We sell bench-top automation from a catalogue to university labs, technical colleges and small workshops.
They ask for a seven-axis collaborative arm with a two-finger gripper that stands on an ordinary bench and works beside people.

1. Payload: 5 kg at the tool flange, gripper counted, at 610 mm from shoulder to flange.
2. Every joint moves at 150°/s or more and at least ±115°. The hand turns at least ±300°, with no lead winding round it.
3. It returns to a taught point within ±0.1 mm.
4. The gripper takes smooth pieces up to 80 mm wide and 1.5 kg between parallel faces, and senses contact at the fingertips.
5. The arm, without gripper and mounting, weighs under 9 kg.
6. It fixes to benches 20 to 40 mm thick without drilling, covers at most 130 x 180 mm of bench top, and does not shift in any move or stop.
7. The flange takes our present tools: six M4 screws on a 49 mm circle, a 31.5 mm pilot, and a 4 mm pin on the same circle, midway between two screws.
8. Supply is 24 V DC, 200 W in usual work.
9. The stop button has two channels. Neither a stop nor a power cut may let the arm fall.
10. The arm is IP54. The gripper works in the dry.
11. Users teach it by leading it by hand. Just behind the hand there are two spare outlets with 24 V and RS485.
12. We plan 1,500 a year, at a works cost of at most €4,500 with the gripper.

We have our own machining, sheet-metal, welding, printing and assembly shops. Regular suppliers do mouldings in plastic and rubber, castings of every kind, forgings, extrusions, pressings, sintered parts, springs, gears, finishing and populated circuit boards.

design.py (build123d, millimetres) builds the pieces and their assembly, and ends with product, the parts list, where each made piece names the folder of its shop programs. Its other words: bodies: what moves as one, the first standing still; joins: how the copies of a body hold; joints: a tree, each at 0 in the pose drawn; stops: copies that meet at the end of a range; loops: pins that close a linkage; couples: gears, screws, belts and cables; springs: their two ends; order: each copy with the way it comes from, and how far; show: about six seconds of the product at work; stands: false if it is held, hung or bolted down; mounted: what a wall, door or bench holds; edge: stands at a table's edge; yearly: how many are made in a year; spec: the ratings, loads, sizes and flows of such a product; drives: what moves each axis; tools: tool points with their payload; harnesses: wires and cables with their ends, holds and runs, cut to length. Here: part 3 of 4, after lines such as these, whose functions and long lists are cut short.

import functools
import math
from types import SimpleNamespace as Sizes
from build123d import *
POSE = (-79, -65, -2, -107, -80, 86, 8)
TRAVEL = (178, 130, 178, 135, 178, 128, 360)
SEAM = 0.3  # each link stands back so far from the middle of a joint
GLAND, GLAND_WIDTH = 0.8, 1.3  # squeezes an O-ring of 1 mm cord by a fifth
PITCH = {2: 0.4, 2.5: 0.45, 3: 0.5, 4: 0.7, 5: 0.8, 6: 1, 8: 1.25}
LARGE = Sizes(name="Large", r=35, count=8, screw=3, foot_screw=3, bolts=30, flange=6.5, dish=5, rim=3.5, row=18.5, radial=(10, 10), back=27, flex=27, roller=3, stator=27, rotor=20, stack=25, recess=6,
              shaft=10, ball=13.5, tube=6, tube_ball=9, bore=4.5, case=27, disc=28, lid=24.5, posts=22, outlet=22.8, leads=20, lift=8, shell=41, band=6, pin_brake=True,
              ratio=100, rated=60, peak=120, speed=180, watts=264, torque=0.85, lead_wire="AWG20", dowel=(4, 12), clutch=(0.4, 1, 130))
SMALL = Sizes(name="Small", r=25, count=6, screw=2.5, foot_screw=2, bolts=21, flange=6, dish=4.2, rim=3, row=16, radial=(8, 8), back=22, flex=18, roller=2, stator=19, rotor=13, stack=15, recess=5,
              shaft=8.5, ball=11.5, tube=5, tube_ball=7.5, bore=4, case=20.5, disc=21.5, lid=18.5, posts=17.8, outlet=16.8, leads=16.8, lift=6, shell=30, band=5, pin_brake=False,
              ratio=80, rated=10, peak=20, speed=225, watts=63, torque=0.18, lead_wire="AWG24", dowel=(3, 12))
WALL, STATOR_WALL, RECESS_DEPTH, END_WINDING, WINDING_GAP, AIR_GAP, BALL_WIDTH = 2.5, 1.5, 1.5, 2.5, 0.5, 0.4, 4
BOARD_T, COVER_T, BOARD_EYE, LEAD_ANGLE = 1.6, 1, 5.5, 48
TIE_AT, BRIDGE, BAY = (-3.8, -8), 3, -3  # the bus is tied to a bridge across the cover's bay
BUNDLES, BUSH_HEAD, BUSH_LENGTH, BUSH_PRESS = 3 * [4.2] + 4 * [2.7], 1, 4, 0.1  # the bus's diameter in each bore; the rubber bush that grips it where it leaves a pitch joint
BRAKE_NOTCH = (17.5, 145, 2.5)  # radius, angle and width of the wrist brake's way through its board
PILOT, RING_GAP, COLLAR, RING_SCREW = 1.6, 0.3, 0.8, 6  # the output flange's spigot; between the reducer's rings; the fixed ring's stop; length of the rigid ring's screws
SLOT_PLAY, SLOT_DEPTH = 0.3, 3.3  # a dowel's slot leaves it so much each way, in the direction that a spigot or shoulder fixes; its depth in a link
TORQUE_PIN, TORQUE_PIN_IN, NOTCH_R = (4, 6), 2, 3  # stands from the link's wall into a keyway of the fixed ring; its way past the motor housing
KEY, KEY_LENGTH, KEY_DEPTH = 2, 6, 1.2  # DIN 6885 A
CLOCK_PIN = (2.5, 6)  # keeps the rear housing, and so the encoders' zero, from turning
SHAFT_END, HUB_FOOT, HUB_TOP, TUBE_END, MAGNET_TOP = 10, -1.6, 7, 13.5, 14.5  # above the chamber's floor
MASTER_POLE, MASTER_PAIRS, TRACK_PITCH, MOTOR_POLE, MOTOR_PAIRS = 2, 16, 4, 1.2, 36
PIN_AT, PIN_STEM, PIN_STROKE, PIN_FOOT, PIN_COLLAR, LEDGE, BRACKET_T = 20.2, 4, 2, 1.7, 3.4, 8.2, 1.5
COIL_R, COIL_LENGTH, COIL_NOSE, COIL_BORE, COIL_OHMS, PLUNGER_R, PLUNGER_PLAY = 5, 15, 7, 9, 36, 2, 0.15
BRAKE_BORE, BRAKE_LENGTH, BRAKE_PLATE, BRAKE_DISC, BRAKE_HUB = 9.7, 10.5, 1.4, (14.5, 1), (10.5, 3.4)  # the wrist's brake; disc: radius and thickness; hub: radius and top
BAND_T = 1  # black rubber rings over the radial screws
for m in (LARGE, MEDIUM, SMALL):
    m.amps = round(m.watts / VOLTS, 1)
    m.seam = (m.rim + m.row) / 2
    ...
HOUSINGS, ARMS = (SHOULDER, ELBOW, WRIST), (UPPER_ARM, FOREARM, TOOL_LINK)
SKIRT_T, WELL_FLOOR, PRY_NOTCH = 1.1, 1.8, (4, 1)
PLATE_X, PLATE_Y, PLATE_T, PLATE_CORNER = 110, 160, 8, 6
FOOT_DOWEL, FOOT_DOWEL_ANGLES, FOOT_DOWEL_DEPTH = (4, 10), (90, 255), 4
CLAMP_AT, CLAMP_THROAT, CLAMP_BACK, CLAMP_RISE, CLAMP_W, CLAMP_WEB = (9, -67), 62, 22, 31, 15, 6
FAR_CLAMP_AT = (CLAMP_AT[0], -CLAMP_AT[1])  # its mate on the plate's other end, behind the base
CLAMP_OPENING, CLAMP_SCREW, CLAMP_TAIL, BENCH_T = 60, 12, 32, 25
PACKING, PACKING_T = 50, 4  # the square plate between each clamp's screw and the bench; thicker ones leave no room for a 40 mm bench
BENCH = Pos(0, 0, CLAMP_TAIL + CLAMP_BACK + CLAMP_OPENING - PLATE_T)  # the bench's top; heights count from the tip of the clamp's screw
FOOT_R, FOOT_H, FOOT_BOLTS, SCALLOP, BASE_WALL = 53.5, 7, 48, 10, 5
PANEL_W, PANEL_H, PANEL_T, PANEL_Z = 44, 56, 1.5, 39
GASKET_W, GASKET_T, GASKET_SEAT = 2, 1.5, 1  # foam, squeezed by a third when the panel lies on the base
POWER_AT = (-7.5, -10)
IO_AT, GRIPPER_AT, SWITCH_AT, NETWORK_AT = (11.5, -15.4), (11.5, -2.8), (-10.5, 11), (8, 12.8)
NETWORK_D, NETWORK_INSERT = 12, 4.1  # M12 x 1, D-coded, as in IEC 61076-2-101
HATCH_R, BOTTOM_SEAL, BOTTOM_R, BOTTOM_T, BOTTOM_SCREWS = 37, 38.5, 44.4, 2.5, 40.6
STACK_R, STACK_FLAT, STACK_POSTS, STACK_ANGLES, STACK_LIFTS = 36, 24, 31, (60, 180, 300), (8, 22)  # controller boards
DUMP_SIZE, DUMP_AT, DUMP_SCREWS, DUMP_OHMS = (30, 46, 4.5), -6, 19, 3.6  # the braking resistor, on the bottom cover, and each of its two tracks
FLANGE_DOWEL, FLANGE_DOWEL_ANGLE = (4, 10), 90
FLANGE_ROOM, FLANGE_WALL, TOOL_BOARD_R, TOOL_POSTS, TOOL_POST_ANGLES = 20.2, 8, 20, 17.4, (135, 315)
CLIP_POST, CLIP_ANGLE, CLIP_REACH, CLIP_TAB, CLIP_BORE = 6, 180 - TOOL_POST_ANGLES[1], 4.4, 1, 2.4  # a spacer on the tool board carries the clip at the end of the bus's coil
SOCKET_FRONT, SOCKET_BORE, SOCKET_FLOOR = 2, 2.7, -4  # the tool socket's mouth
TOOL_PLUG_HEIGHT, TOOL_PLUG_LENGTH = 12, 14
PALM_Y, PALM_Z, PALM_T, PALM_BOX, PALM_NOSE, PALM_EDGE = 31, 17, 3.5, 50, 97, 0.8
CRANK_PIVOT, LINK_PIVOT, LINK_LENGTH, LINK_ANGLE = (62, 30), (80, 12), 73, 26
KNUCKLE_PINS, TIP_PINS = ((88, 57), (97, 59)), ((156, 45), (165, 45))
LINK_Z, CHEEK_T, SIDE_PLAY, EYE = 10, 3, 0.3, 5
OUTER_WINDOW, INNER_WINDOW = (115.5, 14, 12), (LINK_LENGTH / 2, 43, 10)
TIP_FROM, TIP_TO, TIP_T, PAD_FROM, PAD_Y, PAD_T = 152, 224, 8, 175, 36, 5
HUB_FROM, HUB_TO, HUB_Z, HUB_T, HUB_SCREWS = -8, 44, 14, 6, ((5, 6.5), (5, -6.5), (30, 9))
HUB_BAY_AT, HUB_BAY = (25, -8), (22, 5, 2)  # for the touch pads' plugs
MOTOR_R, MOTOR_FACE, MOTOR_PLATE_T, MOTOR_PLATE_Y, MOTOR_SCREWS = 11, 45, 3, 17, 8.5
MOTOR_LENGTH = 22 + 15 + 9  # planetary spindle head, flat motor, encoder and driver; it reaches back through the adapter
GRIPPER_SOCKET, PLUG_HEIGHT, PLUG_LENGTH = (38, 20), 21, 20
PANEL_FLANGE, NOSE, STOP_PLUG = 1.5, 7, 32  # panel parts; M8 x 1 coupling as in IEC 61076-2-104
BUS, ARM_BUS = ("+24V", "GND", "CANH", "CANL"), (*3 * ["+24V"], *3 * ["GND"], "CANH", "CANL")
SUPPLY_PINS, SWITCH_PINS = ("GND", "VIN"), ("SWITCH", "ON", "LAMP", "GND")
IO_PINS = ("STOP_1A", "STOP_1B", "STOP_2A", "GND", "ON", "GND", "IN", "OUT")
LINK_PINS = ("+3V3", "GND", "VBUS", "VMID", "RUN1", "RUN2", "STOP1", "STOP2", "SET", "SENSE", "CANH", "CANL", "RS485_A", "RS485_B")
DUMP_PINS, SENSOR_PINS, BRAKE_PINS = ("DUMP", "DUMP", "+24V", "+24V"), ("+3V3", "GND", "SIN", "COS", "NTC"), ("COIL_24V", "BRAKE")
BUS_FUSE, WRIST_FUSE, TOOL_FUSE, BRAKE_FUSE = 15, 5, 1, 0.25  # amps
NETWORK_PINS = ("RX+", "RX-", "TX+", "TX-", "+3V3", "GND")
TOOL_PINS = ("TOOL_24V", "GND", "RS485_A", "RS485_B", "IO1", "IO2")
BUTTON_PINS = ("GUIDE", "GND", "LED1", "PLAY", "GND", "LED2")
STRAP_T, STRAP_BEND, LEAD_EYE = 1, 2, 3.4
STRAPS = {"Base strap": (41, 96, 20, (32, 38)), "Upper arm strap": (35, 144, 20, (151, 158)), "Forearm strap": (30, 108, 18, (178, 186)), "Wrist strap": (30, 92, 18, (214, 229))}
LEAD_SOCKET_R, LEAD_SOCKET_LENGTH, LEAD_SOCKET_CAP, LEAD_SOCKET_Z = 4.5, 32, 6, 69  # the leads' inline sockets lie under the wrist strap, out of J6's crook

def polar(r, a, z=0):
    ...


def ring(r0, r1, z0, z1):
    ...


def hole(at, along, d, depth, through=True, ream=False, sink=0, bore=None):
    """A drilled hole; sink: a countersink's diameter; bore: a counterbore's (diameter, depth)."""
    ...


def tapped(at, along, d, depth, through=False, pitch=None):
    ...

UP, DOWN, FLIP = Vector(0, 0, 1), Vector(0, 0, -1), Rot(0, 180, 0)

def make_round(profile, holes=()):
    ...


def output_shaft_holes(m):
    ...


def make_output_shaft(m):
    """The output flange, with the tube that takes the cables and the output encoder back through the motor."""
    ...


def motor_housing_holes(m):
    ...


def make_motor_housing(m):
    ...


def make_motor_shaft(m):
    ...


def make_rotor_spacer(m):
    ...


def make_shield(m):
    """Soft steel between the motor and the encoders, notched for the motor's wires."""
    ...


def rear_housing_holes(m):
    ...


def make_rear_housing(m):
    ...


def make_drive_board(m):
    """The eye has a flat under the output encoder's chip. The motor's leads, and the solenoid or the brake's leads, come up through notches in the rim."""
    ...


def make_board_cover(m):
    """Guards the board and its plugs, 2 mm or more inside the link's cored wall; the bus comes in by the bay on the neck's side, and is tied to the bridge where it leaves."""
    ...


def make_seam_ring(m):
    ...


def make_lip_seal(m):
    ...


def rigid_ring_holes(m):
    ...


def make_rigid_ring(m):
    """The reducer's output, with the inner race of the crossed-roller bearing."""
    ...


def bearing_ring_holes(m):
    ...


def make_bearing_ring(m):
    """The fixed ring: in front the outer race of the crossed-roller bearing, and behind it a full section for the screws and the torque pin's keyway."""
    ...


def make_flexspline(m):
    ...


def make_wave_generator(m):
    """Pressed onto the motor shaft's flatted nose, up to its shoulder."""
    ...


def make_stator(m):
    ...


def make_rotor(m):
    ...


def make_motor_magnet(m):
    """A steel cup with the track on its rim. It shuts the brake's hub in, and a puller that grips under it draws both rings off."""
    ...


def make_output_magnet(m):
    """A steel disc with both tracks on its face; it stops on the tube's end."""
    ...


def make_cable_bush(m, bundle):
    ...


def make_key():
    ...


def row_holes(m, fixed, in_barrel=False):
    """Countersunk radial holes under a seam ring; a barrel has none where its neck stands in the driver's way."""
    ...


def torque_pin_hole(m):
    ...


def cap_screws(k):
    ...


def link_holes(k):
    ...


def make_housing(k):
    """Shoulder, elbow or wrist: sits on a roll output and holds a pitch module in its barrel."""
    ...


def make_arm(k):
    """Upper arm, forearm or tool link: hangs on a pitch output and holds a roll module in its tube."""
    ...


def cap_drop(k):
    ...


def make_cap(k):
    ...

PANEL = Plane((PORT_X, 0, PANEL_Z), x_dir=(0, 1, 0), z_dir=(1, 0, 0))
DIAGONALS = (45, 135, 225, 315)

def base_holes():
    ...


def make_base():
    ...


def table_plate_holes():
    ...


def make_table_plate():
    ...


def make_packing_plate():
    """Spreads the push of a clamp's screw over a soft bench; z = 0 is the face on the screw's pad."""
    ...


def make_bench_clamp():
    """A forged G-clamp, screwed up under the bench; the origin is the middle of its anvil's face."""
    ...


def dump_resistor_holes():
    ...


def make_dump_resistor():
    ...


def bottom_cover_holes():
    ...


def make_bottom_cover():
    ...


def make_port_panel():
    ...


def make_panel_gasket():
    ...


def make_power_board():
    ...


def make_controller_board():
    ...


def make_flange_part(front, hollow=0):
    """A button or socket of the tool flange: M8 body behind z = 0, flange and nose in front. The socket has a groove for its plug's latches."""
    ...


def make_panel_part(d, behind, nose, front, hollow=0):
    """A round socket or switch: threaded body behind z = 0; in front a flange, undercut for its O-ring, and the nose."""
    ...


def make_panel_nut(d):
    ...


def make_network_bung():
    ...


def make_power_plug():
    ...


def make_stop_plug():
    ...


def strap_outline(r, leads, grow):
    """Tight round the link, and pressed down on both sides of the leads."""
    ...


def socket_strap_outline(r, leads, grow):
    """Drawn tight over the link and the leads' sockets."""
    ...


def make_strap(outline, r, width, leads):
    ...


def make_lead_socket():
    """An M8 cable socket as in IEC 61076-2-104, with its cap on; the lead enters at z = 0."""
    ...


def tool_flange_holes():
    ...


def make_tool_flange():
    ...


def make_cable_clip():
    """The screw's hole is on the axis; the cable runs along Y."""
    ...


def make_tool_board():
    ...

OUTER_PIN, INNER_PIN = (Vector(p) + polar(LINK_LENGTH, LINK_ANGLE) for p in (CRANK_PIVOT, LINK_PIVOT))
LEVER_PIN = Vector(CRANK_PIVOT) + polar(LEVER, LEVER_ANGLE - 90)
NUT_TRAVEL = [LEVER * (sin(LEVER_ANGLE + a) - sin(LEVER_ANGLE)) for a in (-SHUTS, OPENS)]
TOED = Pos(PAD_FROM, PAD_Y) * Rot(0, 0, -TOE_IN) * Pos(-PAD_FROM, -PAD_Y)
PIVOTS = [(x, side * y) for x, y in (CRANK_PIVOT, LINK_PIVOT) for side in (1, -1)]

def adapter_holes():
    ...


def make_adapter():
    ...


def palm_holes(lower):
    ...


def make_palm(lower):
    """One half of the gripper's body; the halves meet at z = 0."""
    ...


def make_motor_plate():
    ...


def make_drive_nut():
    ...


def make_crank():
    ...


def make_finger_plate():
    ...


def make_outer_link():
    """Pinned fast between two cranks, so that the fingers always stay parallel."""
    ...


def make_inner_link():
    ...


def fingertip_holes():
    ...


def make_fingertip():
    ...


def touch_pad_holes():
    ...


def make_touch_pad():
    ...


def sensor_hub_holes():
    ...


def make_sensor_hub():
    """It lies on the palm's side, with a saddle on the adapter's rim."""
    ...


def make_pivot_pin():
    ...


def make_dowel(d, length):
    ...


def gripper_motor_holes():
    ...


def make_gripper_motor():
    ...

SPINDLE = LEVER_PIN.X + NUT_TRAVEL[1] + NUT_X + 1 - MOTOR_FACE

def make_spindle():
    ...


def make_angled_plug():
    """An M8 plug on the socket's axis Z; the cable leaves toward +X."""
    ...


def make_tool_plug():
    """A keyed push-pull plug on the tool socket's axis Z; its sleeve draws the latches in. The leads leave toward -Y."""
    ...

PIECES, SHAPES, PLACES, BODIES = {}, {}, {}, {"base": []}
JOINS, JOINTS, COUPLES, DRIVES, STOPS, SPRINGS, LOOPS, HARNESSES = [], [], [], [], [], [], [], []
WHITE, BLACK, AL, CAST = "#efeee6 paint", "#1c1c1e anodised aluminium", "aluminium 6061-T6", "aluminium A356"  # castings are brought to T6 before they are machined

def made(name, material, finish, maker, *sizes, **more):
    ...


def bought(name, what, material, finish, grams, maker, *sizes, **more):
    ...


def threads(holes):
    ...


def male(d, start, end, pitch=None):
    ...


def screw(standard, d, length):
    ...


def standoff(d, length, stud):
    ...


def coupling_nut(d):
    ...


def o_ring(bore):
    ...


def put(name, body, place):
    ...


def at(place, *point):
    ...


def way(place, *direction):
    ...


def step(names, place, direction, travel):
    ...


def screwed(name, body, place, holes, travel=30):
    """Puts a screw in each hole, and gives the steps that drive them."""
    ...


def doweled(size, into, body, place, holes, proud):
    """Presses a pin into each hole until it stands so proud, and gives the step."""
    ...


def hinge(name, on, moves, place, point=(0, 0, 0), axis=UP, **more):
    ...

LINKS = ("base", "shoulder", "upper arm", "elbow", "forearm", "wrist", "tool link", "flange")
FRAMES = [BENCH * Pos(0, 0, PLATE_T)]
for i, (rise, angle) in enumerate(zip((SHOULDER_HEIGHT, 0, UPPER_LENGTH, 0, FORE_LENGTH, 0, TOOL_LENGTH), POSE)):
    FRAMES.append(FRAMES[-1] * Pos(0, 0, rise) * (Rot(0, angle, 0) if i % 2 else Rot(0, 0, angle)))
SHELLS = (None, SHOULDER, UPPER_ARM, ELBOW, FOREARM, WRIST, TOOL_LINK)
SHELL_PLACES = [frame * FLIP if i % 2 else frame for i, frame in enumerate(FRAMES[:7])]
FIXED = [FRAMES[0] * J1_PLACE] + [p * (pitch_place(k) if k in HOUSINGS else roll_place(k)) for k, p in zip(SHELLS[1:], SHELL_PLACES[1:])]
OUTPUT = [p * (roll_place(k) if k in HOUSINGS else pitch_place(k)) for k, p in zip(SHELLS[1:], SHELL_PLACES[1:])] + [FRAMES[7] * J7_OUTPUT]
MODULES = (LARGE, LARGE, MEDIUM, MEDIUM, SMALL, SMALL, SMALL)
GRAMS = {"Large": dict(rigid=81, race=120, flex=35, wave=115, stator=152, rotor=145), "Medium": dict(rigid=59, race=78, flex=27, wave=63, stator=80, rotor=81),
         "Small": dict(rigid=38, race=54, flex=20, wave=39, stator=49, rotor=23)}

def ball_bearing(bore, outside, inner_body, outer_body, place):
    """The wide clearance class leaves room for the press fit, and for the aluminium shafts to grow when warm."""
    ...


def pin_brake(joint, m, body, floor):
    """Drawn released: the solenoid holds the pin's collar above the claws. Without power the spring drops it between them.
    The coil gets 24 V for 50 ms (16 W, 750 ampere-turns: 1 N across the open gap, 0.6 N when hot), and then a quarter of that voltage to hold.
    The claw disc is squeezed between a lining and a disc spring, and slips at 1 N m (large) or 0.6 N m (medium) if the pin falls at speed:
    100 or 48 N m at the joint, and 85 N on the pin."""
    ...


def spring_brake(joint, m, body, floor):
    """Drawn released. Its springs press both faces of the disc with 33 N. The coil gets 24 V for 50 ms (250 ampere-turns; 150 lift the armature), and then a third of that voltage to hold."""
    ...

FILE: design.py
def module(i):
    """Joint i + 1: its copies, joints, drive and bench assembly."""
    m, joint, fixed, output = MODULES[i], f"J{i + 1}", FIXED[i], OUTPUT[i]
    body, link, fast, size, grams = LINKS[i], LINKS[i + 1], f"{joint} rotor", m.name, GRAMS[m.name]
    motor = f"frameless torque motor {2 * m.stator:g} x {m.stack}, 24 V {m.watts} W, {m.torque} N m, with two linear Hall sensors and a 10k thermistor"
    reducer = f"strain wave reducer {2 * m.r} mm, flexspline {2 * m.flex} mm, {m.ratio}:1, {m.rated} N m rated, {m.peak} N m peak, with crossed-roller bearing"
    boards = "Arm" if m.pin_brake else "Wrist"

    def level(z):
        return fixed * Pos(0, 0, z)

    housing = put(made(f"{size} motor housing", AL, "anodised aluminium", make_motor_housing, m), body, fixed)
    stator = put(bought(f"{size} stator", motor, "electrical steel M270-35A", "copper", grams["stator"], make_stator, m), body, fixed)
    glide = put(bought(f"Glide ring {2 * m.track:g}", f"PTFE rotary seal ring for a {2 * m.track:g} mm shaft", "PTFE", "white plastic", 0.1, make_round, ring(m.track, m.track + 0.6, -0.65, 0.65), flexible=True), body, level(m.seal))
    backing = put(o_ring(2 * m.track + 1), body, level(m.seal))
    shaft = put(made(f"{size} motor shaft", "aluminium 7075-T6", "aluminium", make_motor_shaft, m), fast, fixed)
    rotor = put(bought(f"{size} rotor", motor, "mild steel S235", "dark grey steel", grams["rotor"], make_rotor, m), fast, fixed)
    keys = [put(bought("Key", "parallel key DIN 6885 A 2 x 2 x 6", "steel C45", "steel", 0.17, make_key), fast, fixed * Pos(m.shaft - KEY_DEPTH, 0, z)) for z in m.keys]
    spacer = put(made(f"{boards} rotor spacer", AL, "aluminium", make_rotor_spacer, m), fast, level(m.iron[1]))
    front_ball, rear_ball = (ball_bearing(m.shaft, m.ball, fast, body, level(z)) for z in (m.front - BALL_WIDTH, m.rear_ball))
    front_pilot, rear_pilot = (ball_bearing(m.tube, m.tube_ball, link, fast, level(z)) for z in (m.front_pilot, m.floor + SHAFT_END - BALL_WIDTH))
    washer = put(bought(f"Wave washer {2 * m.ball:g}", f"wave spring washer for a {2 * m.ball:g} mm bearing, free height 1.2", "spring steel", "blackened steel", 0.2, make_round,
                        ring(m.ball - 1.1, m.ball - 0.1, 0, 0.6), flexible=True), body, level(m.rear_ball + BALL_WIDTH))
    shield = put(made(f"{size} shield", "galvanised steel DX51D", "zinc steel", make_shield, m), body, level(m.shield))
    rear = put(made(f"{size} rear housing", AL, "anodised aluminium", make_rear_housing, m), body, fixed)
    brake, brake_steps = (pin_brake if m.pin_brake else spring_brake)(joint, m, body, level(m.floor))
    flexspline = put(bought(f"{size} flexspline", reducer, "alloy steel 42CrMo4", "steel", grams["flex"], make_flexspline, m), body, fixed)
    race = put(bought(f"{size} crossed roller ring", reducer, "bearing steel 100Cr6", "steel", grams["race"], make_bearing_ring, m, threads=threads(bearing_ring_holes(m))), body, fixed)
    rigid = put(bought(f"{size} rigid ring", reducer, "bearing steel 100Cr6", "steel", grams["rigid"], make_rigid_ring, m, threads=threads(rigid_ring_holes(m))), link, output)
    wave = put(bought(f"{size} wave generator", reducer, "bearing steel 100Cr6", "steel", grams["wave"], make_wave_generator, m), fast, fixed)
    rear_seal, front_seal = (put(o_ring(2 * m.flex + over), b, level(z)) for over, b, z in ((-1, body, m.back - GLAND / 2), (1, link, m.flange + GLAND / 2)))
    flange = put(made(f"{size} output shaft", "aluminium 7075-T6", "aluminium", make_output_shaft, m), link, output)
    magnets = [put(bought(f"{boards} {side} encoder ring", f"encoder ring, {tracks}, bonded ferrite to 125 C on a steel hub for a {2 * r:g} mm shaft", "stainless steel 430", "dark grey steel", mass, maker, m), b, level(m.floor))
               for side, tracks, r, mass, maker, b in (("motor", f"{MOTOR_PAIRS} pairs of {MOTOR_POLE} mm poles", m.shaft, 9, make_motor_magnet, fast),
                                                       ("output", f"nonius {MASTER_PAIRS}/{MASTER_PAIRS - 1} with {MASTER_POLE} mm poles", m.tube, 5, make_output_magnet, link))]
    board = put(made("Elbow drive board" if joint == "J4" else f"{boards} drive board", "FR4", "green", make_drive_board, m), body, level(m.board))
    posts = [put(standoff(2, m.lift, 5), body, fixed * Pos(polar(m.posts, a, m.board + BOARD_T))) for a in m.post_angles]
    cover = put(made(f"{boards} board cover", "aluminium 5052-H32", "aluminium", make_board_cover, m), body, level(m.cover))

    # The encoder rings and the front bearing sit in a medium retaining compound, which holds when the housing is warm and yields to a puller.
    JOINS.extend([[stator, housing, "glue"], [wave, shaft, "press"], [magnets[0], shaft, "glue"], [magnets[1], flange, "glue"], [front_ball[1], housing, "glue"],
                  [front_ball[0], shaft, "press"], [rear_ball[0], shaft, "press"], [front_pilot[1], wave, "press"], [rear_pilot[1], shaft, "press"]])
    hinge(joint, body, link, FRAMES[i + 1], (FRAMES[i + 1].inverse() * level(m.seam)).position, Vector(0, 1, 0) if i % 2 else UP, range=[-TRAVEL[i] - POSE[i], TRAVEL[i] - POSE[i]])
    hinge(fast, body, fast, level(m.keys[0]), axis=UP if i % 2 else DOWN)
    COUPLES.append({"follows": fast, "drive": joint, "ratio": m.ratio, "between": [wave, rigid], "unit": True})
    DRIVES.append({"joint": joint, "by": [stator, rotor], "rated": m.rated, "peak": m.peak, "speed": m.speed, "brake": True})

    feet = [hole(h.at + UP * WALL, DOWN, h.d, WALL) for h in motor_housing_holes(m).feet]
    steps = [{"put": [housing]}, step(stator, fixed, UP, 50), {"put": [backing], "in_place": "threaded"}, {"put": [glide], "in_place": "threaded"},
             {"group": fast, "steps": [{"put": [shaft]}, step(front_ball, fixed, DOWN, 20), step(keys[0], fixed, (1, 0, 0), 10), step(rotor, fixed, UP, 50), step(spacer, fixed, UP, 40)]},
             step(f"@{fast}", fixed, UP, 60), step(shield, fixed, UP, 30), step(rear_ball, fixed, UP, 30), step(washer, fixed, UP, 30), step(keys[1], fixed, (1, 0, 0), 25),
             {"group": f"{joint} rear", "steps": [{"put": [rear]}, doweled(CLOCK_PIN, rear, body, fixed, rear_housing_holes(m).clock, CLOCK_PIN[1] / 2)]}, step(f"@{joint} rear", fixed, UP, 30),
             *screwed(screw("ISO7045", 2, 5), body, fixed, motor_housing_holes(m).rim), *brake_steps,
             step(rear_seal, fixed, DOWN, 30), step([flexspline, race, rigid, wave], fixed, DOWN, 30),
             *screwed(screw("ISO4762", m.foot_screw, 10 if m is LARGE else 8), body, fixed, feet, 70),
             step(front_pilot, fixed, DOWN, 20), step(front_seal, fixed, DOWN, 20), step(flange, fixed, DOWN, 80),
             doweled(m.dowel, flange, link, output, output_shaft_holes(m).dowels, SLOT_DEPTH - SLOT_PLAY),
             *screwed(screw("ISO4762", m.screw, RING_SCREW), link, output, output_shaft_holes(m).ring),
             step(rear_pilot, fixed, UP, 20), step(magnets[0], fixed, UP, 20), step(magnets[1], fixed, UP, 20), step(board, fixed, UP, 25), step(posts[0], fixed, UP, 20)]
    closing = [step(posts[1:], fixed, UP, 20), step(cover, fixed, UP, 20), *screwed(screw("ISO7045", 2, 4), body, fixed, [hole(polar(m.posts, a, m.cover + COVER_T), DOWN, 2, 0) for a in m.post_angles])]
    return Sizes(group={"group": joint, "steps": steps}, closing=closing, board=board, cover=cover, stator=stator, brake=brake, flange=flange, race=race)


JOINT = [module(i) for i in range(7)]

# ---- Tool flange, with its board, hand-guiding buttons and tool socket
TOOL, TOOL_HOLES = FRAMES[7], tool_flange_holes()
TOOL_BOARD = TOOL * Pos(0, 0, -FLANGE_WALL) * FLIP
SIDE_PLACES = [TOOL * Plane(h.at, x_dir=UP, z_dir=-h.along).location for h in TOOL_HOLES.side]
bought("Guiding button", "lit push button M8 x 0.5, 24 V 0.1 A", AL, "#8fc4e8 plastic", 2, make_flange_part, 1.6, threads=male(8, 0, -9, 0.5))
bought("Tool socket", "flush push-pull socket M8 x 0.5, 6 pins, sealed, 30 V 1.5 A", "brass C360", "nickel", 3, make_flange_part, SOCKET_FRONT, SOCKET_BORE, threads=male(8, 0, -9, 0.5))
CLIP_PLACE = TOOL_BOARD * Rot(0, 0, CLIP_ANGLE) * Pos(TOOL_POSTS, 0, BOARD_T + CLIP_POST)
ARM_STEPS = [{"put": [put(made("Tool flange", AL, "anodised aluminium", make_tool_flange), "flange", TOOL)]},
             step(put(made("Tool board", "FR4", "green", make_tool_board), "flange", TOOL_BOARD), TOOL, DOWN, 40),
             *screwed(screw("ISO7045", 2, 4), "flange", TOOL * Pos(0, 0, -BOARD_T), TOOL_HOLES.board[:1]),
             step(put(standoff(2, CLIP_POST, 5), "flange", CLIP_PLACE * Pos(0, 0, -CLIP_POST)), TOOL, DOWN, 30),
             step(put(bought("Cable clip", f"nylon P-clip for a {CLIP_BORE} mm cable, M2", "PA6", "white plastic", 0.1, make_cable_clip), "flange", CLIP_PLACE), TOOL, DOWN, 30),
             *screwed(screw("ISO7045", 2, 4), "flange", CLIP_PLACE, [hole((0, 0, CLIP_TAB), DOWN, 2, 0)]),
             *[step(put(name, "flange", place), place, UP, 20) for name, place in zip(("Guiding button", "Guiding button", "Tool socket"), SIDE_PLACES)]]

# ---- The arm goes together from the flange inward, so that each module is plugged before its link closes over it
OUTSIDE_STEPS = []


def seam(m, body, place, fixed, in_barrel=False):
    """A row of radial screws, and the ring that hides it. Each M3 holds 400 N by friction and each M2.5 270 N;
    a stop at J2's peak torque asks 340 N of the worst screw at J1, 380 N at J3 and 200 N at J5."""
    band = put(made(f"{m.name} seam ring", "silicone", "black rubber", make_seam_ring, m), body, place * Pos(0, 0, m.row if fixed else m.rim))
    OUTSIDE_STEPS.append({"put": [band], "in_place": "threaded"})  # stretched over the links into its groove
    return screwed(screw("ISO14581", m.screw, m.radial[fixed]), body, place, row_holes(m, fixed, in_barrel), 15)


def shell_group(i):
    """A link, with the torque pin of the module that it holds."""
    m, k = MODULES[i], SHELLS[i]
    shell = put(made(k.name, CAST, WHITE, make_housing if k in HOUSINGS else make_arm, k) if k else made("Base", CAST, WHITE, make_base), LINKS[i], SHELL_PLACES[i])
    pin = doweled(TORQUE_PIN, shell, LINKS[i], FIXED[i], torque_pin_hole(m), m.r - TORQUE_PIN_IN + TORQUE_PIN[1] - m.shell + BAND_T)
    return {"group": f"{LINKS[i]} shell", "steps": [{"put": [shell]}, pin]}


def closed(i, group):
    """Module i + 1 gets its cover and lip seal, and the group with its link goes over it."""
    m = MODULES[i]
    lip = put(made(f"{m.name} lip seal", "rubber NBR", "black rubber", make_lip_seal, m, flexible=True), LINKS[i], FIXED[i] * Pos(0, 0, m.seam + SEAM))
    JOINS.append([lip, JOINT[i].race, "press"])
    return [*JOINT[i].closing, step(lip, FIXED[i], UP, 100), group, step(f"@{group['group']}", FIXED[i], UP, 100), *seam(m, LINKS[i], FIXED[i], True, SHELLS[i] in HOUSINGS)]


def pitch_group(i):
    """A pitch module is screwed into its housing before the arm comes onto its output and covers some of those screws."""
    m, arm, link, place = MODULES[i], SHELLS[i + 1], LINKS[i + 1], OUTPUT[i]
    cap = put(made(arm.cap_name, "ABS", "black plastic", make_cap, arm), link, place * Pos(0, 0, -arm.web - cap_drop(arm)) * FLIP)
    seal = put(o_ring(2 * arm.cap - 2), link, place * Pos(0, 0, GLAND_WIDTH / 2 - arm.web - cap_drop(arm)))
    OUTSIDE_STEPS.extend([step(seal, place, DOWN, 20), step(cap, place, DOWN, 20), *screwed(screw("ISO7045", 2, 4), link, place, [hole(p + DOWN * (arm.web + WELL_FLOOR), UP, 2, 0) for p in cap_screws(arm)])])
    size = f"{2 * m.bore:g}x{BUNDLES[i] - 2 * BUSH_PRESS:g}"
    bush = JOINT[i].bush = put(bought(f"Cable bush {size}", f"split rubber cable bush {size}", "rubber NBR", "black rubber", 0.3, make_cable_bush, m, BUNDLES[i], flexible=True), link, place * Pos(0, 0, m.dish))
    JOINS.append([bush, JOINT[i].flange, "press"])
    return {"group": f"{LINKS[i]} and {link}", "steps": [JOINT[i].group, {"put": [f"@J{i + 1}"]}, *closed(i, shell_group(i)), shell_group(i + 1), step(f"@{link} shell", place, DOWN, 30),
                                                        *screwed(screw("ISO4762", m.screw, 10 if m is LARGE else 8), link, SHELL_PLACES[i + 1], link_holes(arm).pitch), step(bush, place, DOWN, 20)]}


for i in (6, 4, 2, 0):
    ARM_STEPS += [JOINT[i].group, step(f"@J{i + 1}", FIXED[i], UP, 80), *seam(MODULES[i], LINKS[i + 1], OUTPUT[i], False), *closed(i, pitch_group(i - 1) if i else shell_group(0))]

# ---- Port panel and controller
FOOT = FRAMES[0]
PORTS = FOOT * PANEL.location
PORT = {name: PORTS * Pos(*spot, PANEL_T) for name, spot in (("power", POWER_AT), ("switch", SWITCH_AT), ("io", IO_AT), ("gripper", GRIPPER_AT), ("network", NETWORK_AT))}
POWER_BOARD = FOOT * Pos(0, 0, BOTTOM_T + STACK_LIFTS[0])
CONTROLLER = POWER_BOARD * Pos(0, 0, BOARD_T + STACK_LIFTS[1])
bought("Power socket", "round panel socket 16 mm, 2 pins, sealed, 20 A", "brass C360", "nickel", 12, make_panel_part, 16, 9, 15, NOSE, 6, threads=male(16, 0, -9, 1) + male(15, NOSE, PANEL_FLANGE, 1))
for name, pins in (("Stop socket", len(IO_PINS)), ("M8 socket", len(TOOL_PINS))):
    bought(name, f"panel socket M8, {pins} pins, sealed, 30 V 1.5 A", "brass C360", "nickel", 4, make_panel_part, 8, 9, 8, NOSE, 2.7, threads=male(8, 0, -9, 0.5) + male(8, NOSE, PANEL_FLANGE, 1))
bought("Power switch", "latching push switch 12 mm with status light, sealed, 24 V 2 A", AL, "stainless steel", 7, make_panel_part, 12, 14, 9, 2.5, threads=male(12, 0, -14, 0.75))
bought("Network jack", "Ethernet panel socket M12, D-coded, with magnetics, sealed", "brass C360", "nickel", 12, make_panel_part, NETWORK_D, 20, NETWORK_D, NOSE, NETWORK_INSERT,
       threads=male(NETWORK_D, 0, -20, 0.75) + male(NETWORK_D, NOSE, PANEL_FLANGE, 1))
PANEL_STEPS = [{"put": [put(made("Port panel", "aluminium 5052-H32", WHITE, make_port_panel), "base", PORTS)]}]
for name, port, d, pitch in (("Power socket", "power", 16, 1), ("Power switch", "switch", 12, 0.75), ("Stop socket", "io", 8, 0.5), ("M8 socket", "gripper", 8, 0.5),
                             ("Network jack", "network", NETWORK_D, 0.75)):
    nut = bought(f"Panel nut M{d}", f"thin panel nut M{d} x {pitch}", "brass C360", "nickel", round(d / 8, 1), make_panel_nut, d, threads=threads([tapped((0, 0, 0), UP, d, 2.5, True, pitch)]))
    PANEL_STEPS += [step(put(o_ring(d), "base", PORT[port] * Pos(0, 0, GLAND / 2)), PORTS, UP, 25), step(put(name, "base", PORT[port]), PORTS, UP, 25), step(put(nut, "base", PORT[port] * Pos(0, 0, -PANEL_T - 2.5)), PORTS, DOWN, 25)]
bought("Network bung", "sealing screw cap M12 x 1", "PA6", "black plastic", 1, make_network_bung, threads=coupling_nut(NETWORK_D))
PANEL_STEPS += [step(put("Network bung", "base", PORT["network"]), PORTS, UP, 20),
                step(put(made("Panel gasket", "foam", "black rubber", make_panel_gasket), "base", PORTS * Pos(0, 0, -GASKET_T)), PORTS, DOWN, 30)]
STACK = [Pos(polar(STACK_POSTS, a)) for a in STACK_ANGLES]
STACK_STEPS = [{"put": [put(made("Bottom cover", "aluminium 5052-H32", "anodised aluminium", make_bottom_cover), "base", FOOT)]},
               step([put(standoff(2.5, STACK_LIFTS[0], 0), "base", FOOT * Pos(0, 0, BOTTOM_T) * p) for p in STACK], FOOT, UP, 20),
               step(put(bought("Braking resistor", f"flat thick-film resistor 2 x {DUMP_OHMS} ohm, 100 W on a heat sink, 250 J a pulse, with a 130 C thermal fuse", AL, "aluminium", 15, make_dump_resistor,
                               threads=threads(dump_resistor_holes())), "base", FOOT * Pos(0, 0, BOTTOM_T)), FOOT, UP, 20),
               *screwed(screw("ISO14581", 2.5, 6), "base", FOOT, bottom_cover_holes()[4:]),
               step(put(made("Power board", "FR4", "green", make_power_board), "base", POWER_BOARD), FOOT, UP, 20),
               step([put(standoff(2.5, STACK_LIFTS[1], 5), "base", POWER_BOARD * Pos(0, 0, BOARD_T) * p) for p in STACK], FOOT, UP, 30),
               step(put(made("Controller board", "FR4", "green", make_controller_board), "base", CONTROLLER), FOOT, UP, 20),
               *screwed(screw("ISO4762", 2.5, 6), "base", CONTROLLER, [hole(p.position + UP * BOARD_T, DOWN, 2.5, 0) for p in STACK])]
ARM_STEPS += [{"group": "panel", "steps": PANEL_STEPS}, step("@panel", PORTS, UP, 40),
              *screwed(screw("ISO7380", 2.5, 6), "base", FOOT * Pos(PANEL_T, 0), base_holes().panel),
              step(put(o_ring(2 * BOTTOM_SEAL - 2), "base", FOOT * Pos(0, 0, BOTTOM_T + GLAND / 2)), FOOT, DOWN, 20),
              {"group": "controller", "steps": STACK_STEPS}, step("@controller", FOOT, DOWN, 60), *screwed(screw("ISO14581", 2.5, 6), "base", FOOT, bottom_cover_holes()[:4])]
MOUNTING_STEPS = [{"put": [put(made("Table plate", AL, "#d9d8d2 paint", make_table_plate), "base", BENCH)]},
                  doweled(FOOT_DOWEL, "Table plate-1", "base", BENCH, table_plate_holes()[4:], FOOT_DOWEL_DEPTH - 0.5), {"group": "arm", "steps": ARM_STEPS + OUTSIDE_STEPS}, step("@arm", FOOT, UP, 30),
                  *[{"put": [put(screw("ISO4762", 5, 14), "base", FOOT * Pos(polar(FOOT_BOLTS, a, FOOT_H)))], "path": [[0, 0, 20], list(polar(60, a))]} for a in DIAGONALS],
                  step(put(bought("Power plug", "round cable plug 16 mm, 2 pins, 20 A", "zinc", "chrome", 22, make_power_plug, threads=coupling_nut(15)), "base", PORT["power"]), PORTS, UP, 20),
                  step(put(bought("Stop plug", "straight screw plug M8, 8 pins, 1.5 A", "PA6", "black plastic", 5, make_stop_plug, threads=coupling_nut(8)), "base", PORT["io"]), PORTS, UP, 20),
                  step(put(bought("Hand lead plug", "straight screw plug M8, 6 pins, 1.5 A", "PA6", "black plastic", 5, make_stop_plug, threads=coupling_nut(8)), "base", PORT["gripper"]), PORTS, UP, 20),
                  *[s for k, spot in enumerate((CLAMP_AT, FAR_CLAMP_AT), 1) for s in (
                      {"group": f"clamp {k}", "steps": [
                          {"put": [put(bought("Bench clamp", f"forged G-clamp {CLAMP_OPENING} mm, M{CLAMP_SCREW} screw, 8 kN", "steel C45", "#3a3a3c paint", 490, make_bench_clamp), "base", FOOT * Pos(spot))]},
                          step(put(made("Packing plate", AL, "aluminium", make_packing_plate), "base", FOOT * Pos(*spot, -PLATE_T - BENCH_T - PACKING_T)), FOOT, UP, 20)]},
                      step(f"@clamp {k}", FOOT, (1, 0, 0), 80))]]  # each is screwed up to 4 kN

# ---- Gripper
HAND = TOOL * Plane((0, 0, 0), x_dir=(0, 0, 1), z_dir=(1, 0, 0)).location
OVER, ALONG = Rot(180, 0, 0), Plane.YZ.location
GEAR_MOTOR = f"flat brushless gear motor 22 x {MOTOR_LENGTH} mm with M6 x 1 lead screw, thrust bearing, encoder and RS485 driver, 24 V 10 W"
GRIPPER_PORT = HAND * Pos(*GRIPPER_SOCKET, -PALM_Z) * FLIP
PIECES["Link pin"], SHAPES["Link pin"] = {"bought": "ISO2338 4x26", "finish": "stainless steel"}, functools.partial(make_dowel, 4, 26)
DRIVE_STEPS = [{"put": [put(bought("Gripper motor", GEAR_MOTOR, "mild steel S235", "steel", 70, make_gripper_motor, threads=threads(gripper_motor_holes())), "flange", HAND * Pos(MOTOR_FACE, 0) * ALONG),
                        put(bought("Gripper spindle", GEAR_MOTOR, "stainless steel 304", "steel", 7, make_spindle, threads=male(6, SPINDLE, 2)), "spindle", HAND * Pos(MOTOR_FACE, 0) * ALONG)]},
               step(put(made("Motor plate", "stainless steel 304", "stainless steel", make_motor_plate), "flange", HAND * Pos(MOTOR_FACE, 0) * ALONG), HAND, (1, 0, 0), 40),
               *screwed(screw("ISO4762", 2, 6), "flange", HAND * Pos(MOTOR_FACE + MOTOR_PLATE_T, 0) * ALONG, gripper_motor_holes()),
               step(put(made("Drive nut", "brass C360", "brass", make_drive_nut), "nut", HAND * Pos(LEVER_PIN.X, 0)), HAND, (1, 0, 0), 20)]
PIVOT_PINS = []
for side, place in (("left", HAND), ("right", HAND * OVER)):
    crank, link, finger = f"{side} crank", f"{side} inner link", f"{side} finger"
    cheeks = [place * Pos(0, 0, z) for z in (-LINK_Z - SIDE_PLAY - CHEEK_T, LINK_Z + SIDE_PLAY)]
    cranks = [put(made("Crank", "aluminium 7075-T6", BLACK, make_crank), crank, p) for p in cheeks]
    plates = [put(made("Finger plate", "aluminium 7075-T6", BLACK, make_finger_plate), finger, p) for p in cheeks]
    outer = put(made("Outer link", AL, BLACK, make_outer_link), crank, place)
    inner = put(made("Inner link", AL, BLACK, make_inner_link), link, place * Pos(LINK_PIVOT) * Rot(0, 0, LINK_ANGLE))
    tip = put(made("Fingertip", AL, BLACK, make_fingertip), finger, place)
    pad = put(bought("Touch pad", "capacitive three-axis touch sensor 49 x 20, 5 V", AL, "black rubber", 9, make_touch_pad, threads=threads(touch_pad_holes())), finger, place * TOED)
    crank_pins = [put("Link pin", crank, place * Pos(Vector(p) + DOWN * 13)) for p in (LEVER_PIN, *KNUCKLE_PINS)]
    finger_pins = [put("Link pin", finger, place * Pos(Vector(p) + DOWN * 13)) for p in (OUTER_PIN, INNER_PIN, *TIP_PINS)]
    JOINS += [[pin, piece, "press"] for pins, pieces in ((crank_pins, cranks), (crank_pins[1:], [outer]), (finger_pins, plates), (finger_pins[2:], [tip])) for pin in pins for piece in pieces]
    PIVOT_PINS += [put(made("Pivot pin", "stainless steel 303", "stainless steel", make_pivot_pin), "flange", place * Pos(p)) for p in (CRANK_PIVOT, LINK_PIVOT)]
    hinge(crank, "flange", crank, place, CRANK_PIVOT)
    hinge(link, "flange", link, place, LINK_PIVOT)
    hinge(finger, crank, finger, place, OUTER_PIN)
    LOOPS += [{"between": [finger, link], "at": at(place, INNER_PIN), "axis": way(place, UP)},
              {"between": ["nut", crank], "type": "slot", "at": at(place, LEVER_PIN), "axis": way(place, UP), "along": way(place, 0, 1, 0)}]
    DRIVE_STEPS += [{"group": finger, "steps": [{"put": [outer]}, step([cranks[0], plates[0]], place, DOWN, 20), step([inner, tip], place, UP, 30), step([cranks[1], plates[1]], place, UP, 20),
                                                step(crank_pins + finger_pins, place, UP, 30), step(pad, place, UP, 30), *screwed(screw("ISO7380", 2.5, 12), finger, place, fingertip_holes().pad)]},
                    step(f"@{finger}", place, (0, 1, 0), 30)]
JOINTS.append({"name": "grip", "type": "slide", "on": "flange", "moves": "nut", "at": at(HAND, LEVER_PIN.X, 0), "axis": way(HAND, 1, 0, 0), "range": [round(v, 3) for v in NUT_TRAVEL]})
hinge("spindle", "flange", "spindle", HAND * Pos(MOTOR_FACE, 0) * ALONG)
COUPLES.append({"follows": "spindle", "drive": "grip", "ratio": -360 / PITCH[6], "between": ["Gripper spindle-1", "Drive nut-1"]})
DRIVES.append({"joint": "grip", "by": ["Gripper motor-1", "Gripper spindle-1"], "rated": 300, "peak": 450, "speed": 8})
PALM_STEPS = [{"put": [put(made("Lower palm", AL, BLACK, make_palm, True), "flange", HAND * OVER)]},
              step(put(o_ring(8), "flange", GRIPPER_PORT * Pos(0, 0, GLAND / 2)), HAND, DOWN, 20), step(put("M8 socket", "flange", GRIPPER_PORT), HAND, DOWN, 20),
              {"group": "jaws", "steps": DRIVE_STEPS}, step("@jaws", HAND, UP, 50), step(PIVOT_PINS, HAND, UP, 40),
              step(put(made("Upper palm", AL, BLACK, make_palm, False), "flange", HAND), HAND, UP, 40),
              *screwed(screw("ISO7380", 3, 6), "flange", HAND, [hole((x, y, z * PALM_Z), (0, 0, -z), 3, 0) for x, y in PIVOTS for z in (1, -1)])]
ADAPTER_STEPS = [{"put": [put(made("Gripper adapter", AL, BLACK, make_adapter), "flange", TOOL)]}, doweled(FLANGE_DOWEL, "Gripper adapter-1", "flange", TOOL, adapter_holes().dowel, FLANGE_DOWEL[1] / 2)]
GRIPPER_STEPS = [{"group": "adapter", "steps": ADAPTER_STEPS}, step("@adapter", TOOL, UP, 20), *screwed(screw("ISO4762", 4, 12), "flange", TOOL, adapter_holes().face),
                 {"group": "palm", "steps": PALM_STEPS}, step("@palm", TOOL, UP, 40),
                 *screwed(screw("ISO4762", 3, 12), "flange", HAND * OVER, palm_holes(True).lugs), *screwed(screw("ISO4762", 3, 12), "flange", HAND, palm_holes(False).lugs),
                 step(put(bought("Sensor hub", "RS485 interface for two touch sensors, 24 V 1 W", "ABS", "#2b2b2b plastic", 14, make_sensor_hub), "flange", HAND), HAND, (0, 1, 0), 20),
                 *screwed(screw("ISO7380", 2.5, 12), "flange", HAND, sensor_hub_holes()[:2]), *screwed(screw("ISO7380", 2.5, 8), "flange", HAND, sensor_hub_holes()[2:]),
                 step(put(bought("Gripper plug", "angled screw plug M8, 6 pins, 1.5 A", "PA6", "light grey plastic", 5, make_angled_plug, threads=coupling_nut(8)), "flange", GRIPPER_PORT), HAND, DOWN, 20),
                 step(put(bought("Tool plug", "angled push-pull plug, 6 pins, keyed, sealed, 1.5 A", "PA6", "light grey plastic", 4, make_tool_plug), "flange", SIDE_PLACES[2]), SIDE_PLACES[2], UP, 20)]
JOINS.append(["Tool plug-1", "Tool socket-1", "snap"])

STRAP_STEPS, STRAP_FRAMES = [], dict(zip(STRAPS, FRAMES[::2]))
bought("Lead socket", "moulded cable socket M8, 6 pins, 1.5 A, with sealing cap", "PA6", "black plastic", 5, make_lead_socket)

for angle in STRAPS["Wrist strap"][3]:
    place = FRAMES[6] * Rot(0, 0, angle) * Pos(SMALL.shell + LEAD_SOCKET_R, 0, LEAD_SOCKET_Z)
    socket = put("Lead socket", "tool link", place)
    JOINS.append(["Wrist strap-1", socket, "tie"])
    STRAP_STEPS.append(step(socket, place, (1, 0, 0), 20))
for i, (name, (r, z, width, leads)) in zip((0, 2, 4, 6), STRAPS.items()):
    outline = socket_strap_outline if name == "Wrist strap" else strap_outline
    strap = put(bought(name, f"hook-and-loop strap, {width} mm wide", "PA6", "#5c5c5e fabric", 3, make_strap, outline, r, width, leads, flexible=True), LINKS[i], FRAMES[i] * Pos(0, 0, z))
    JOINS.append([strap, f"{SHELLS[i].name if i else 'Base'}-1", "tie"])
    STRAP_STEPS.append({"put": [strap], "in_place": "wound"})


# ================================================================ Wiring
# Rails: VIN, 24 V from an outside supply, 8.3 A in usual work, 15 A at most without end and 42 A for moments, through the 15 A time-lag fuse of the power board.
#   ON, 24 V 0.5 A behind the power switch, feeds the I/O socket, both stop loops and the controller's +3V3 (0.4 A).
#   +24V, the drives' bus, 15 A as far as J4 (each pole on three AWG20 wires in PTFE, 7 A each, and three crimped contacts of 5.5 A); lifting 5 kg at reach and full speed takes 13.6 A.
#   The elbow's board fuses it at 5 A for the wrist and the flange (one such wire and contact to a pole). The controller plans its moves within both.
#   Two switches in series feed the bus, each behind one contact of the operator's latching stop button (pins 1-2 and 3-4 of the stop socket).
#   The controller reads both loops and brakes the motors at once; 0.4 s later each loop opens its switch by itself, and the brakes fall.
#   Each switch is tested alone at every start, and trips at 45 A. At 28.8 V a chopper burns up to 460 W in the resistor on the bottom cover; a stop with J1 and J2 at their peak torque returns 400 W.
#   TOOL_24V, 1 A fused from the bus: on the tool board for the tool socket, so the stop cuts the gripper too, and on the power board for the outside leads.
#   Each drive board makes its own +5V and +3V3, and fuses its brake's COIL_24V at 0.25 A; the tool board makes its +3V3.
# Each joint: motor on J3, brake on J4, Hall sensors and thermistor on J5 of its drive board, whose U3 and U4 read the two encoder rings; the bus comes in at J1 and leaves at J2 through the bore.
# In the bores the bus's wires lie loose, so that each twists by itself: 1,900 degrees a metre at most, of the 2,500 that AWG20 bears.
# Through J7 each pole is a double crimp of AWG26, which bears 3,900; with the coil in the flange it is asked 1,800, and a clip keeps the twist off the plug.
# Beyond the pitch joints the bus is laid up and braided; RS485 runs as a twisted pair.
# The flange's buttons and socket hang on the tool board. The gripper's motor (24 V 0.4 A, RS485) and the touch pads' hub (24 V 0.1 A, RS485) share one plug in that socket.
COLOURS = {"+24V": "red", "WRIST_24V>+24V": "red", "VIN": "red", "TOOL_24V": "red", "GND": "black", "CANH": "yellow", "CANL": "green"}
SIGNALS = 2 * ("white", "brown", "blue", "orange", "grey", "violet", "pink")
BUS_LENGTHS = ((125,), (31, 205), (31, 84, 185), (31, 180), (32, 76, 155), (24, 163), (24, 68, 135), (24, 200, 28))  # from hold to hold: enough to draw a module out and unplug it
PICO_LOCK = {"amps": 5.5, "mm2": 0.55}  # its contacts for AWG20
SPIRAL_FROM, SPIRAL_TO, SPIRAL_TURN = (8, 0), (16, -5), 540  # (r, z) of the ends of the bus's coil in the flange


def harness(name, after, ends, runs, **more):
    HARNESSES.append({"name": name, **({"after": after} if after else {}), "ends": ends, "runs": runs, **more})


def end(copy, by, place, point, out, row=(1, 0, 0), **more):
    return {"on": copy, "by": by, "at": at(place, point), "out": way(place, out), "row": way(place, row), **more}


def contacts(copy, by, place, z, count, r, out=DOWN, centre=(0, 0)):
    """Solder cups or leads on a circle."""
    return end(copy, by, place, (*centre, z), out, pins={str(k + 1): at(place, Vector(centre) + polar(r, 180 + 360 * k / count, z)) for k in range(count)})


def led(place, *points):
    return [at(place, p) for p in points]


def cores(nets, a, b, size, amps, first=1):
    return [[net, f"{a}.{k + first}", f"{b}.{k + 1}", f"{size} {COLOURS.get(net, SIGNALS[k])}", amps] for k, net in enumerate(nets)]


def cable(kind, d, a, b, nets, amps, first=1):
    return {"kind": kind, "d": d, "from": a, "to": b, "cores": [[net, str(k + first), str(k + first), COLOURS.get(net, SIGNALS[k]), amps] for k, net in enumerate(nets)]}


def plug_level(m):
    return m.board + BOARD_T + 2.8


def bus_way_in(i):
    """From the link's neck to the socket of joint i + 1."""
    m = MODULES[i]
    (x, y), z = m.sockets.bus_in, plug_level(m)
    if i % 2:
        k = SHELLS[i]
        return led(SHELL_PLACES[i], (0, 0, k.reach - 2), (x / 2, 14, k.reach - 26)) + led(FIXED[i], (x, -m.disc - 3, z - 1))
    loop = [polar(m.case - 8, a, m.cover + 8 + a / 50) for a in (225, 150, 60, -20)] if i else []
    return led(FIXED[i], *loop, (x, y - 8, z + 14), (x - 2, y - 12, z + 5))


def bus_way_out(i):
    """From the socket of joint i + 1 to the tie on its cover, and through its bore; at a pitch joint, on through the bush, the flange's channel and the arm's throat.
    Gives the holds, and the points before, between and after them."""
    m, parts, place = MODULES[i], JOINT[i], FIXED[i]
    x, z, bundle = m.sockets.bus_out[0], plug_level(m), BUNDLES[i] / 2 + 0.1
    holds = {"tie": {"tie": parts.cover, "at": at(place, *TIE_AT, m.cover - bundle), "along": way(place, 0, 1, 0), "after": parts.cover}}
    ways = [led(place, (x - 2, -9, z), (TIE_AT[0] - 5, -15, z + 1)), led(place, (-1, -1, m.board), (0, 0, m.board - 6), (0, 0, m.dish + 12))]
    if i % 2:
        holds["bush"] = {"by": parts.bush, "at": at(place, 0, 0, m.dish + (BUSH_LENGTH - BUSH_HEAD) / 2), "along": way(place, DOWN), "after": parts.bush}
        ways += [led(OUTPUT[i], (0, 7, -2), (0, m.r - 2, 0.5)) + led(SHELL_PLACES[i + 1], (0, *SHELLS[i + 1].rows[0][3:5]))]
    if i == 6:
        start, rise = Vector(SPIRAL_FROM), Vector(SPIRAL_TO) - Vector(SPIRAL_FROM)
        coil = [polar(p.X, CLIP_ANGLE - SPIRAL_TURN + a, p.Y) for a in range(0, SPIRAL_TURN, 45) for p in [start + rise * a / (SPIRAL_TURN - 45)]]
        holds["clip"] = {"by": "Cable clip-1", "at": at(CLIP_PLACE, -CLIP_REACH, 0, CLIP_TAB / 2), "along": way(CLIP_PLACE, 0, 1, 0)}
        ways = [ways[0], ways[1] + led(OUTPUT[i], *coil), led(OUTPUT[i], (-3, -12, -6), (0, -5, -8))]
    return holds, ways


for i, lengths in enumerate(BUS_LENGTHS):  # into each joint, and into the flange; the crimped contacts pass the bore, and click into their housing beyond it
    threaded = {"after": f"@J{i}", "fitted_in_place": True, "keyed": "not needed: like sockets lie on the same bus, pin for pin", **PICO_LOCK} if i else {}
    ends = {"a": {"board": JOINT[i - 1].board if i else "Power board-1", "ref": "J2", **threaded}, "b": {"board": JOINT[i].board if i < 7 else "Tool board-1", "ref": "J1", **PICO_LOCK}}
    holds, ways = bus_way_out(i - 1) if i else ({}, [led(POWER_BOARD, (10, -5, 32))])
    ways[-1] += bus_way_in(i) if i < 7 else []
    runs = [{"via": [a, length, *points, b]} for a, length, points, b in zip(["a", *holds], lengths, ways, [*holds, "b"])]
    if "bush" in holds:
        runs[-1]["cover"] = "twisted braid"  # against the edges of the arm's throat
    nets = ARM_BUS if i < 4 else ("WRIST_24V>+24V", *BUS[1:]) if i == 4 else BUS
    supply = cores(nets[:-2], "a", "b", "AWG20 PTFE flex", WRIST_FUSE) if i < 7 else 2 * cores(nets[:-2], "a", "b", "AWG26 PTFE flex", WRIST_FUSE / 2)
    harness(f"Bus {i + 1}", f"@J{i + 1}" if i < 7 else "Tool socket-1", ends, runs, holds=holds, wires=supply + cores(nets, "a", "b", "AWG26 PTFE flex", 0.05)[-2:])

for i, (m, parts, place) in enumerate(zip(MODULES, JOINT, FIXED)):  # the leads stand up through open notches in the board's rim, and are plugged once it lies in place
    count, top, rating = len(m.phases), m.board + BOARD_T, PICO_LOCK if m.pin_brake else {"amps": 3.5, "mm2": 0.22}
    ends = {"motor": {"board": parts.board, "ref": "J3", "fitted_in_place": True, **rating}, "sensors": {"board": parts.board, "ref": "J5", "fitted_in_place": True},
            "stator": contacts(parts.stator, "lead", place, m.iron[1] + END_WINDING, count + len(SENSOR_PINS), m.lead_hole / 2 - 1, UP, tuple(polar(m.outlet, LEAD_ANGLE))[:2])}
    harness(f"J{i + 1} motor leads", parts.board, ends, [["stator", 20.5, "fork"], *[["fork", 12 if m.pin_brake else 10, plug] for plug in ("motor", "sensors")]],
            holds={"fork": {"at": at(place, polar(m.leads, LEAD_ANGLE, m.board - 3)), "along": way(place, UP)}},
            wires=cores(m.phases, "stator", "motor", f"{m.lead_wire} PTFE flex", 3 * m.amps / count) + cores(SENSOR_PINS, "stator", "sensors", "AWG32 PTFE", 0.01, count + 1))
    (x, y), (r, angle, _) = m.sockets.brake, BRAKE_NOTCH
    coil = end(parts.brake, "lead", place, (-COIL_R, PIN_AT, top + 5.5), (-1, 0, 0), (0, 1, 0), pitch=0.8) if m.pin_brake else \
        end(parts.brake, "lead", place, polar(r, angle, m.floor + BRAKE_LENGTH), UP, polar(1, angle + 90), pitch=0.8)
    harness(f"J{i + 1} brake leads", parts.board, {"a": {"board": parts.board, "ref": "J4"}, "b": coil},
            [["a", 24, *led(place, (x - 9, y, top + 3.5)), "b"] if m.pin_brake else ["a", 12, "b"]], wires=cores(BRAKE_PINS, "a", "b", "AWG30 PTFE", BRAKE_FUSE))

# ---- In the base; the leads are long enough to be plugged before the controller goes in
for name, copy, port, behind, r, board, ref, nets, size, amps, length, loop in (
        ("Supply leads", "Power socket-1", "power", 9, 2.5, "Power board-1", "J1", SUPPLY_PINS, "AWG16 silicone", BUS_FUSE, 62, (20, -14, 46)),
        ("Switch leads", "Power switch-1", "switch", 14, 2.5, "Power board-1", "J3", SWITCH_PINS, "AWG28 flex", 0.3, 80, (27, -24, 40)),
        ("Stop and I/O leads", "Stop socket-1", "io", 9, 1.8, "Power board-1", "J4", IO_PINS, "AWG28 flex", 0.2, 60, (32, -8, 16)),
        ("Gripper port leads", "M8 socket-1", "gripper", 9, 1.5, "Power board-1", "J7", TOOL_PINS[:4], "AWG28 flex", 0.5, 70, (28, 26, 32)),
        ("Network leads", "Network jack-1", "network", 20, 2.5, "Controller board-1", "J2", NETWORK_PINS, "AWG28 flex", 0.05, 68, (2, 4, 58))):
    harness(name, "@panel", {"a": {"board": board, "ref": ref, "keyed": "by a label"}, "b": contacts(copy, "solder", PORT[port], -behind, len(nets), r)},
            [{"via": ["a", length, *led(FOOT, loop), "b"], **({"cover": "twisted"} if port in ("network", "gripper") else {})}], wires=cores(nets, "a", "b", size, amps))
harness("Board link", "Controller board-1", {"a": {"board": "Power board-1", "ref": "J5"}, "b": {"board": "Controller board-1", "ref": "J1"}}, [["a", 28, "b"]],
        wires=cores(LINK_PINS[:2], "a", "b", "AWG28 flex", 0.4) + cores(LINK_PINS, "a", "b", "AWG28 flex", 0.05)[2:])
harness("Braking resistor leads", "Power board-1", {"a": {"board": "Power board-1", "ref": "J8", **PICO_LOCK},
                                                    "b": end("Braking resistor-1", "lead", FOOT, (DUMP_AT + DUMP_SIZE[0] / 2, 0, BOTTOM_T + DUMP_SIZE[2] / 2), (1, 0, 0), (0, 1, 0), pitch=3)},
        [["a", 42, *led(FOOT, (32, 6, 6)), "b"]], wires=cores(DUMP_PINS, "a", "b", "AWG20 PTFE flex", 3.7))  # at 100 W; 8 A for the moment of a stop
harness("Power cable", None, {"a": end("Power socket-1", "push-pull 2", PORT["power"], (0, 0, 41), UP, drawn="Power plug-1", amps=20, mm2=2.5), "b": {"by": "open", "at": at(BENCH, 163, POWER_AT[0], -45), "out": [0, 0, 1]}},
        [["a", 128, at(BENCH, 145, POWER_AT[0], 16), "b"]], cables=[cable("2x2.5 cable", 8.3, "a", "b", SUPPLY_PINS, BUS_FUSE)])
harness("Stop lead", None, {"a": end("Stop socket-1", "M8 8", PORT["io"], (0, 0, STOP_PLUG), UP, drawn="Stop plug-1"), "b": {"by": "open", "at": at(BENCH, 128, IO_AT[0], -45), "out": [0, 0, 1]}},
        [["a", 104, at(BENCH, 118, IO_AT[0], 15), "b"]], cables=[cable("4x0.25 cable", 4.8, "a", "b", IO_PINS[:4], 0.01)])

# ---- In the flange
harness("Tool socket leads", "Tool socket-1", {"a": {"board": "Tool board-1", "ref": "J2", "fitted_in_place": True}, "b": contacts("Tool socket-1", "lead", SIDE_PLACES[2], -9, 6, 1.5)},
        [["a", 15, "b"]], wires=cores(TOOL_PINS, "a", "b", "AWG28 flex", 0.5))
harness("Button leads", "Tool socket-1", {"a": {"board": "Tool board-1", "ref": "J3", "fitted_in_place": True}, **{f"b{k}": contacts(f"Guiding button-{k}", "solder", SIDE_PLACES[k - 1], -10, 3, 1) for k in (1, 2)}},
        [["a", 13, "b1"], ["a", 19, "b2"]], wires=cores(BUTTON_PINS[:3], "a", "b2", "AWG30 silicone", 0.01) + cores(BUTTON_PINS[3:], "a", "b1", "AWG30 silicone", 0.01, 4))

# ---- In and on the gripper
harness("Gripper motor leads", "@jaws", {"a": contacts("M8 socket-2", "solder", GRIPPER_PORT, -9, 4, 1.5), "b": end("Gripper motor-1", "lead", HAND, (25, MOTOR_R, 0), (0, 1, 0), pitch=1)},
        [["a", 22, "b"]], wires=cores(TOOL_PINS[:4], "a", "b", "AWG28 silicone", 0.4))
for k, side in ((1, 1), (2, -1)):
    holds = {"link": {"tie": f"Outer link-{k}", "at": at(HAND, OUTER_WINDOW[0], side * 61, LINK_Z + 1), "along": way(HAND, -1, 0, 0)}}
    via = ["a", 80, *led(HAND, (160, side * 42, 16), (135, side * 58, 16)), "link", 108 if side > 0 else 195,
           *led(HAND, (92, side * 56, 17), *([(58, 44, 14)] if side > 0 else [(48, -10, 22), (40, 36, 20)]), (HUB_BAY_AT[0] + 6 + 8 * side, 44, -2)), "b"]
    harness(f"Touch pad lead {k}", "Gripper plug-1", {"a": end(f"Touch pad-{k}", "lead", HAND, (PAD_FROM + 3, side * (PAD_Y + 1.5), LINK_Z), Vector(-1, 0, 1).normalized(), (0, 1, 0), pitch=0.7),
                                                       "b": end("Sensor hub-1", "JST SH 4", HAND, (HUB_BAY_AT[0] + 5 * side, PALM_Y + HUB_T - HUB_BAY[2], HUB_BAY_AT[1]), (0, 1, 0), keyed="by a label")},
            [{"via": via, "cover": "twisted"}], holds=holds, wires=[[net, f"a.{n + 1}", f"b.{n + 1}", "AWG30 silicone black", 0.03] for n, net in enumerate(("+5V", "GND", "SDA", "SCL"))])
# The gripper's leads end at the tool socket, short of the wrist strap, and turn with the flange, so that nothing crosses J7 outside
harness("Tool leads", "Tool plug-1", {"tool": end("Tool socket-1", "push-pull 6", SIDE_PLACES[2], (0, -TOOL_PLUG_LENGTH, TOOL_PLUG_HEIGHT), (0, -1, 0), drawn="Tool plug-1"),
                                      "motor": end("M8 socket-2", "M8 6", GRIPPER_PORT, (PLUG_LENGTH, 0, PLUG_HEIGHT), (1, 0, 0), UP, drawn="Gripper plug-1"),
                                      "hub": end("Sensor hub-1", "lead", HAND, (HUB_FROM, PALM_Y + HUB_T / 2, -8), (-1, 0, 0), UP, pitch=1.1)},
        [{"via": ["tool", length, at(HAND, point), lead], "cover": "twisted braid"} for lead, length, point in (("motor", 48, (-4, 28, -41)), ("hub", 56, (-20, 33, -28)))],
        wires=cores(TOOL_PINS[:4], "tool", "motor", "AWG28 silicone", 0.4) + cores(TOOL_PINS[:4], "tool", "hub", "AWG28 silicone", 0.1))


# ---- Two leads run up the outside from one plug on the base's panel, and end behind J7 in capped sockets: 24 V and RS485 for equipment on the tool link, never for what turns with the flange.
# The forearm's strap is pulled tight and holds them, with a loop for J5 and J6; they slide in the two lower straps, and draw on the slack beyond the bench's edge.
def strapped(name, lead, *sides):
    """Where a lead enters (1) and leaves (-1) a strap."""
    r, z, width, angles = STRAPS[name]
    return led(STRAP_FRAMES[name], *(polar(r + LEAD_EYE / 2, angles[lead], z + side * width / 2) for side in sides))


HAND_ENDS = {"panel": end("M8 socket-1", "M8 6", PORT["gripper"], (0, 0, STOP_PLUG), UP, drawn="Hand lead plug-1")}
HAND_HOLDS, HAND_RUNS = {}, []
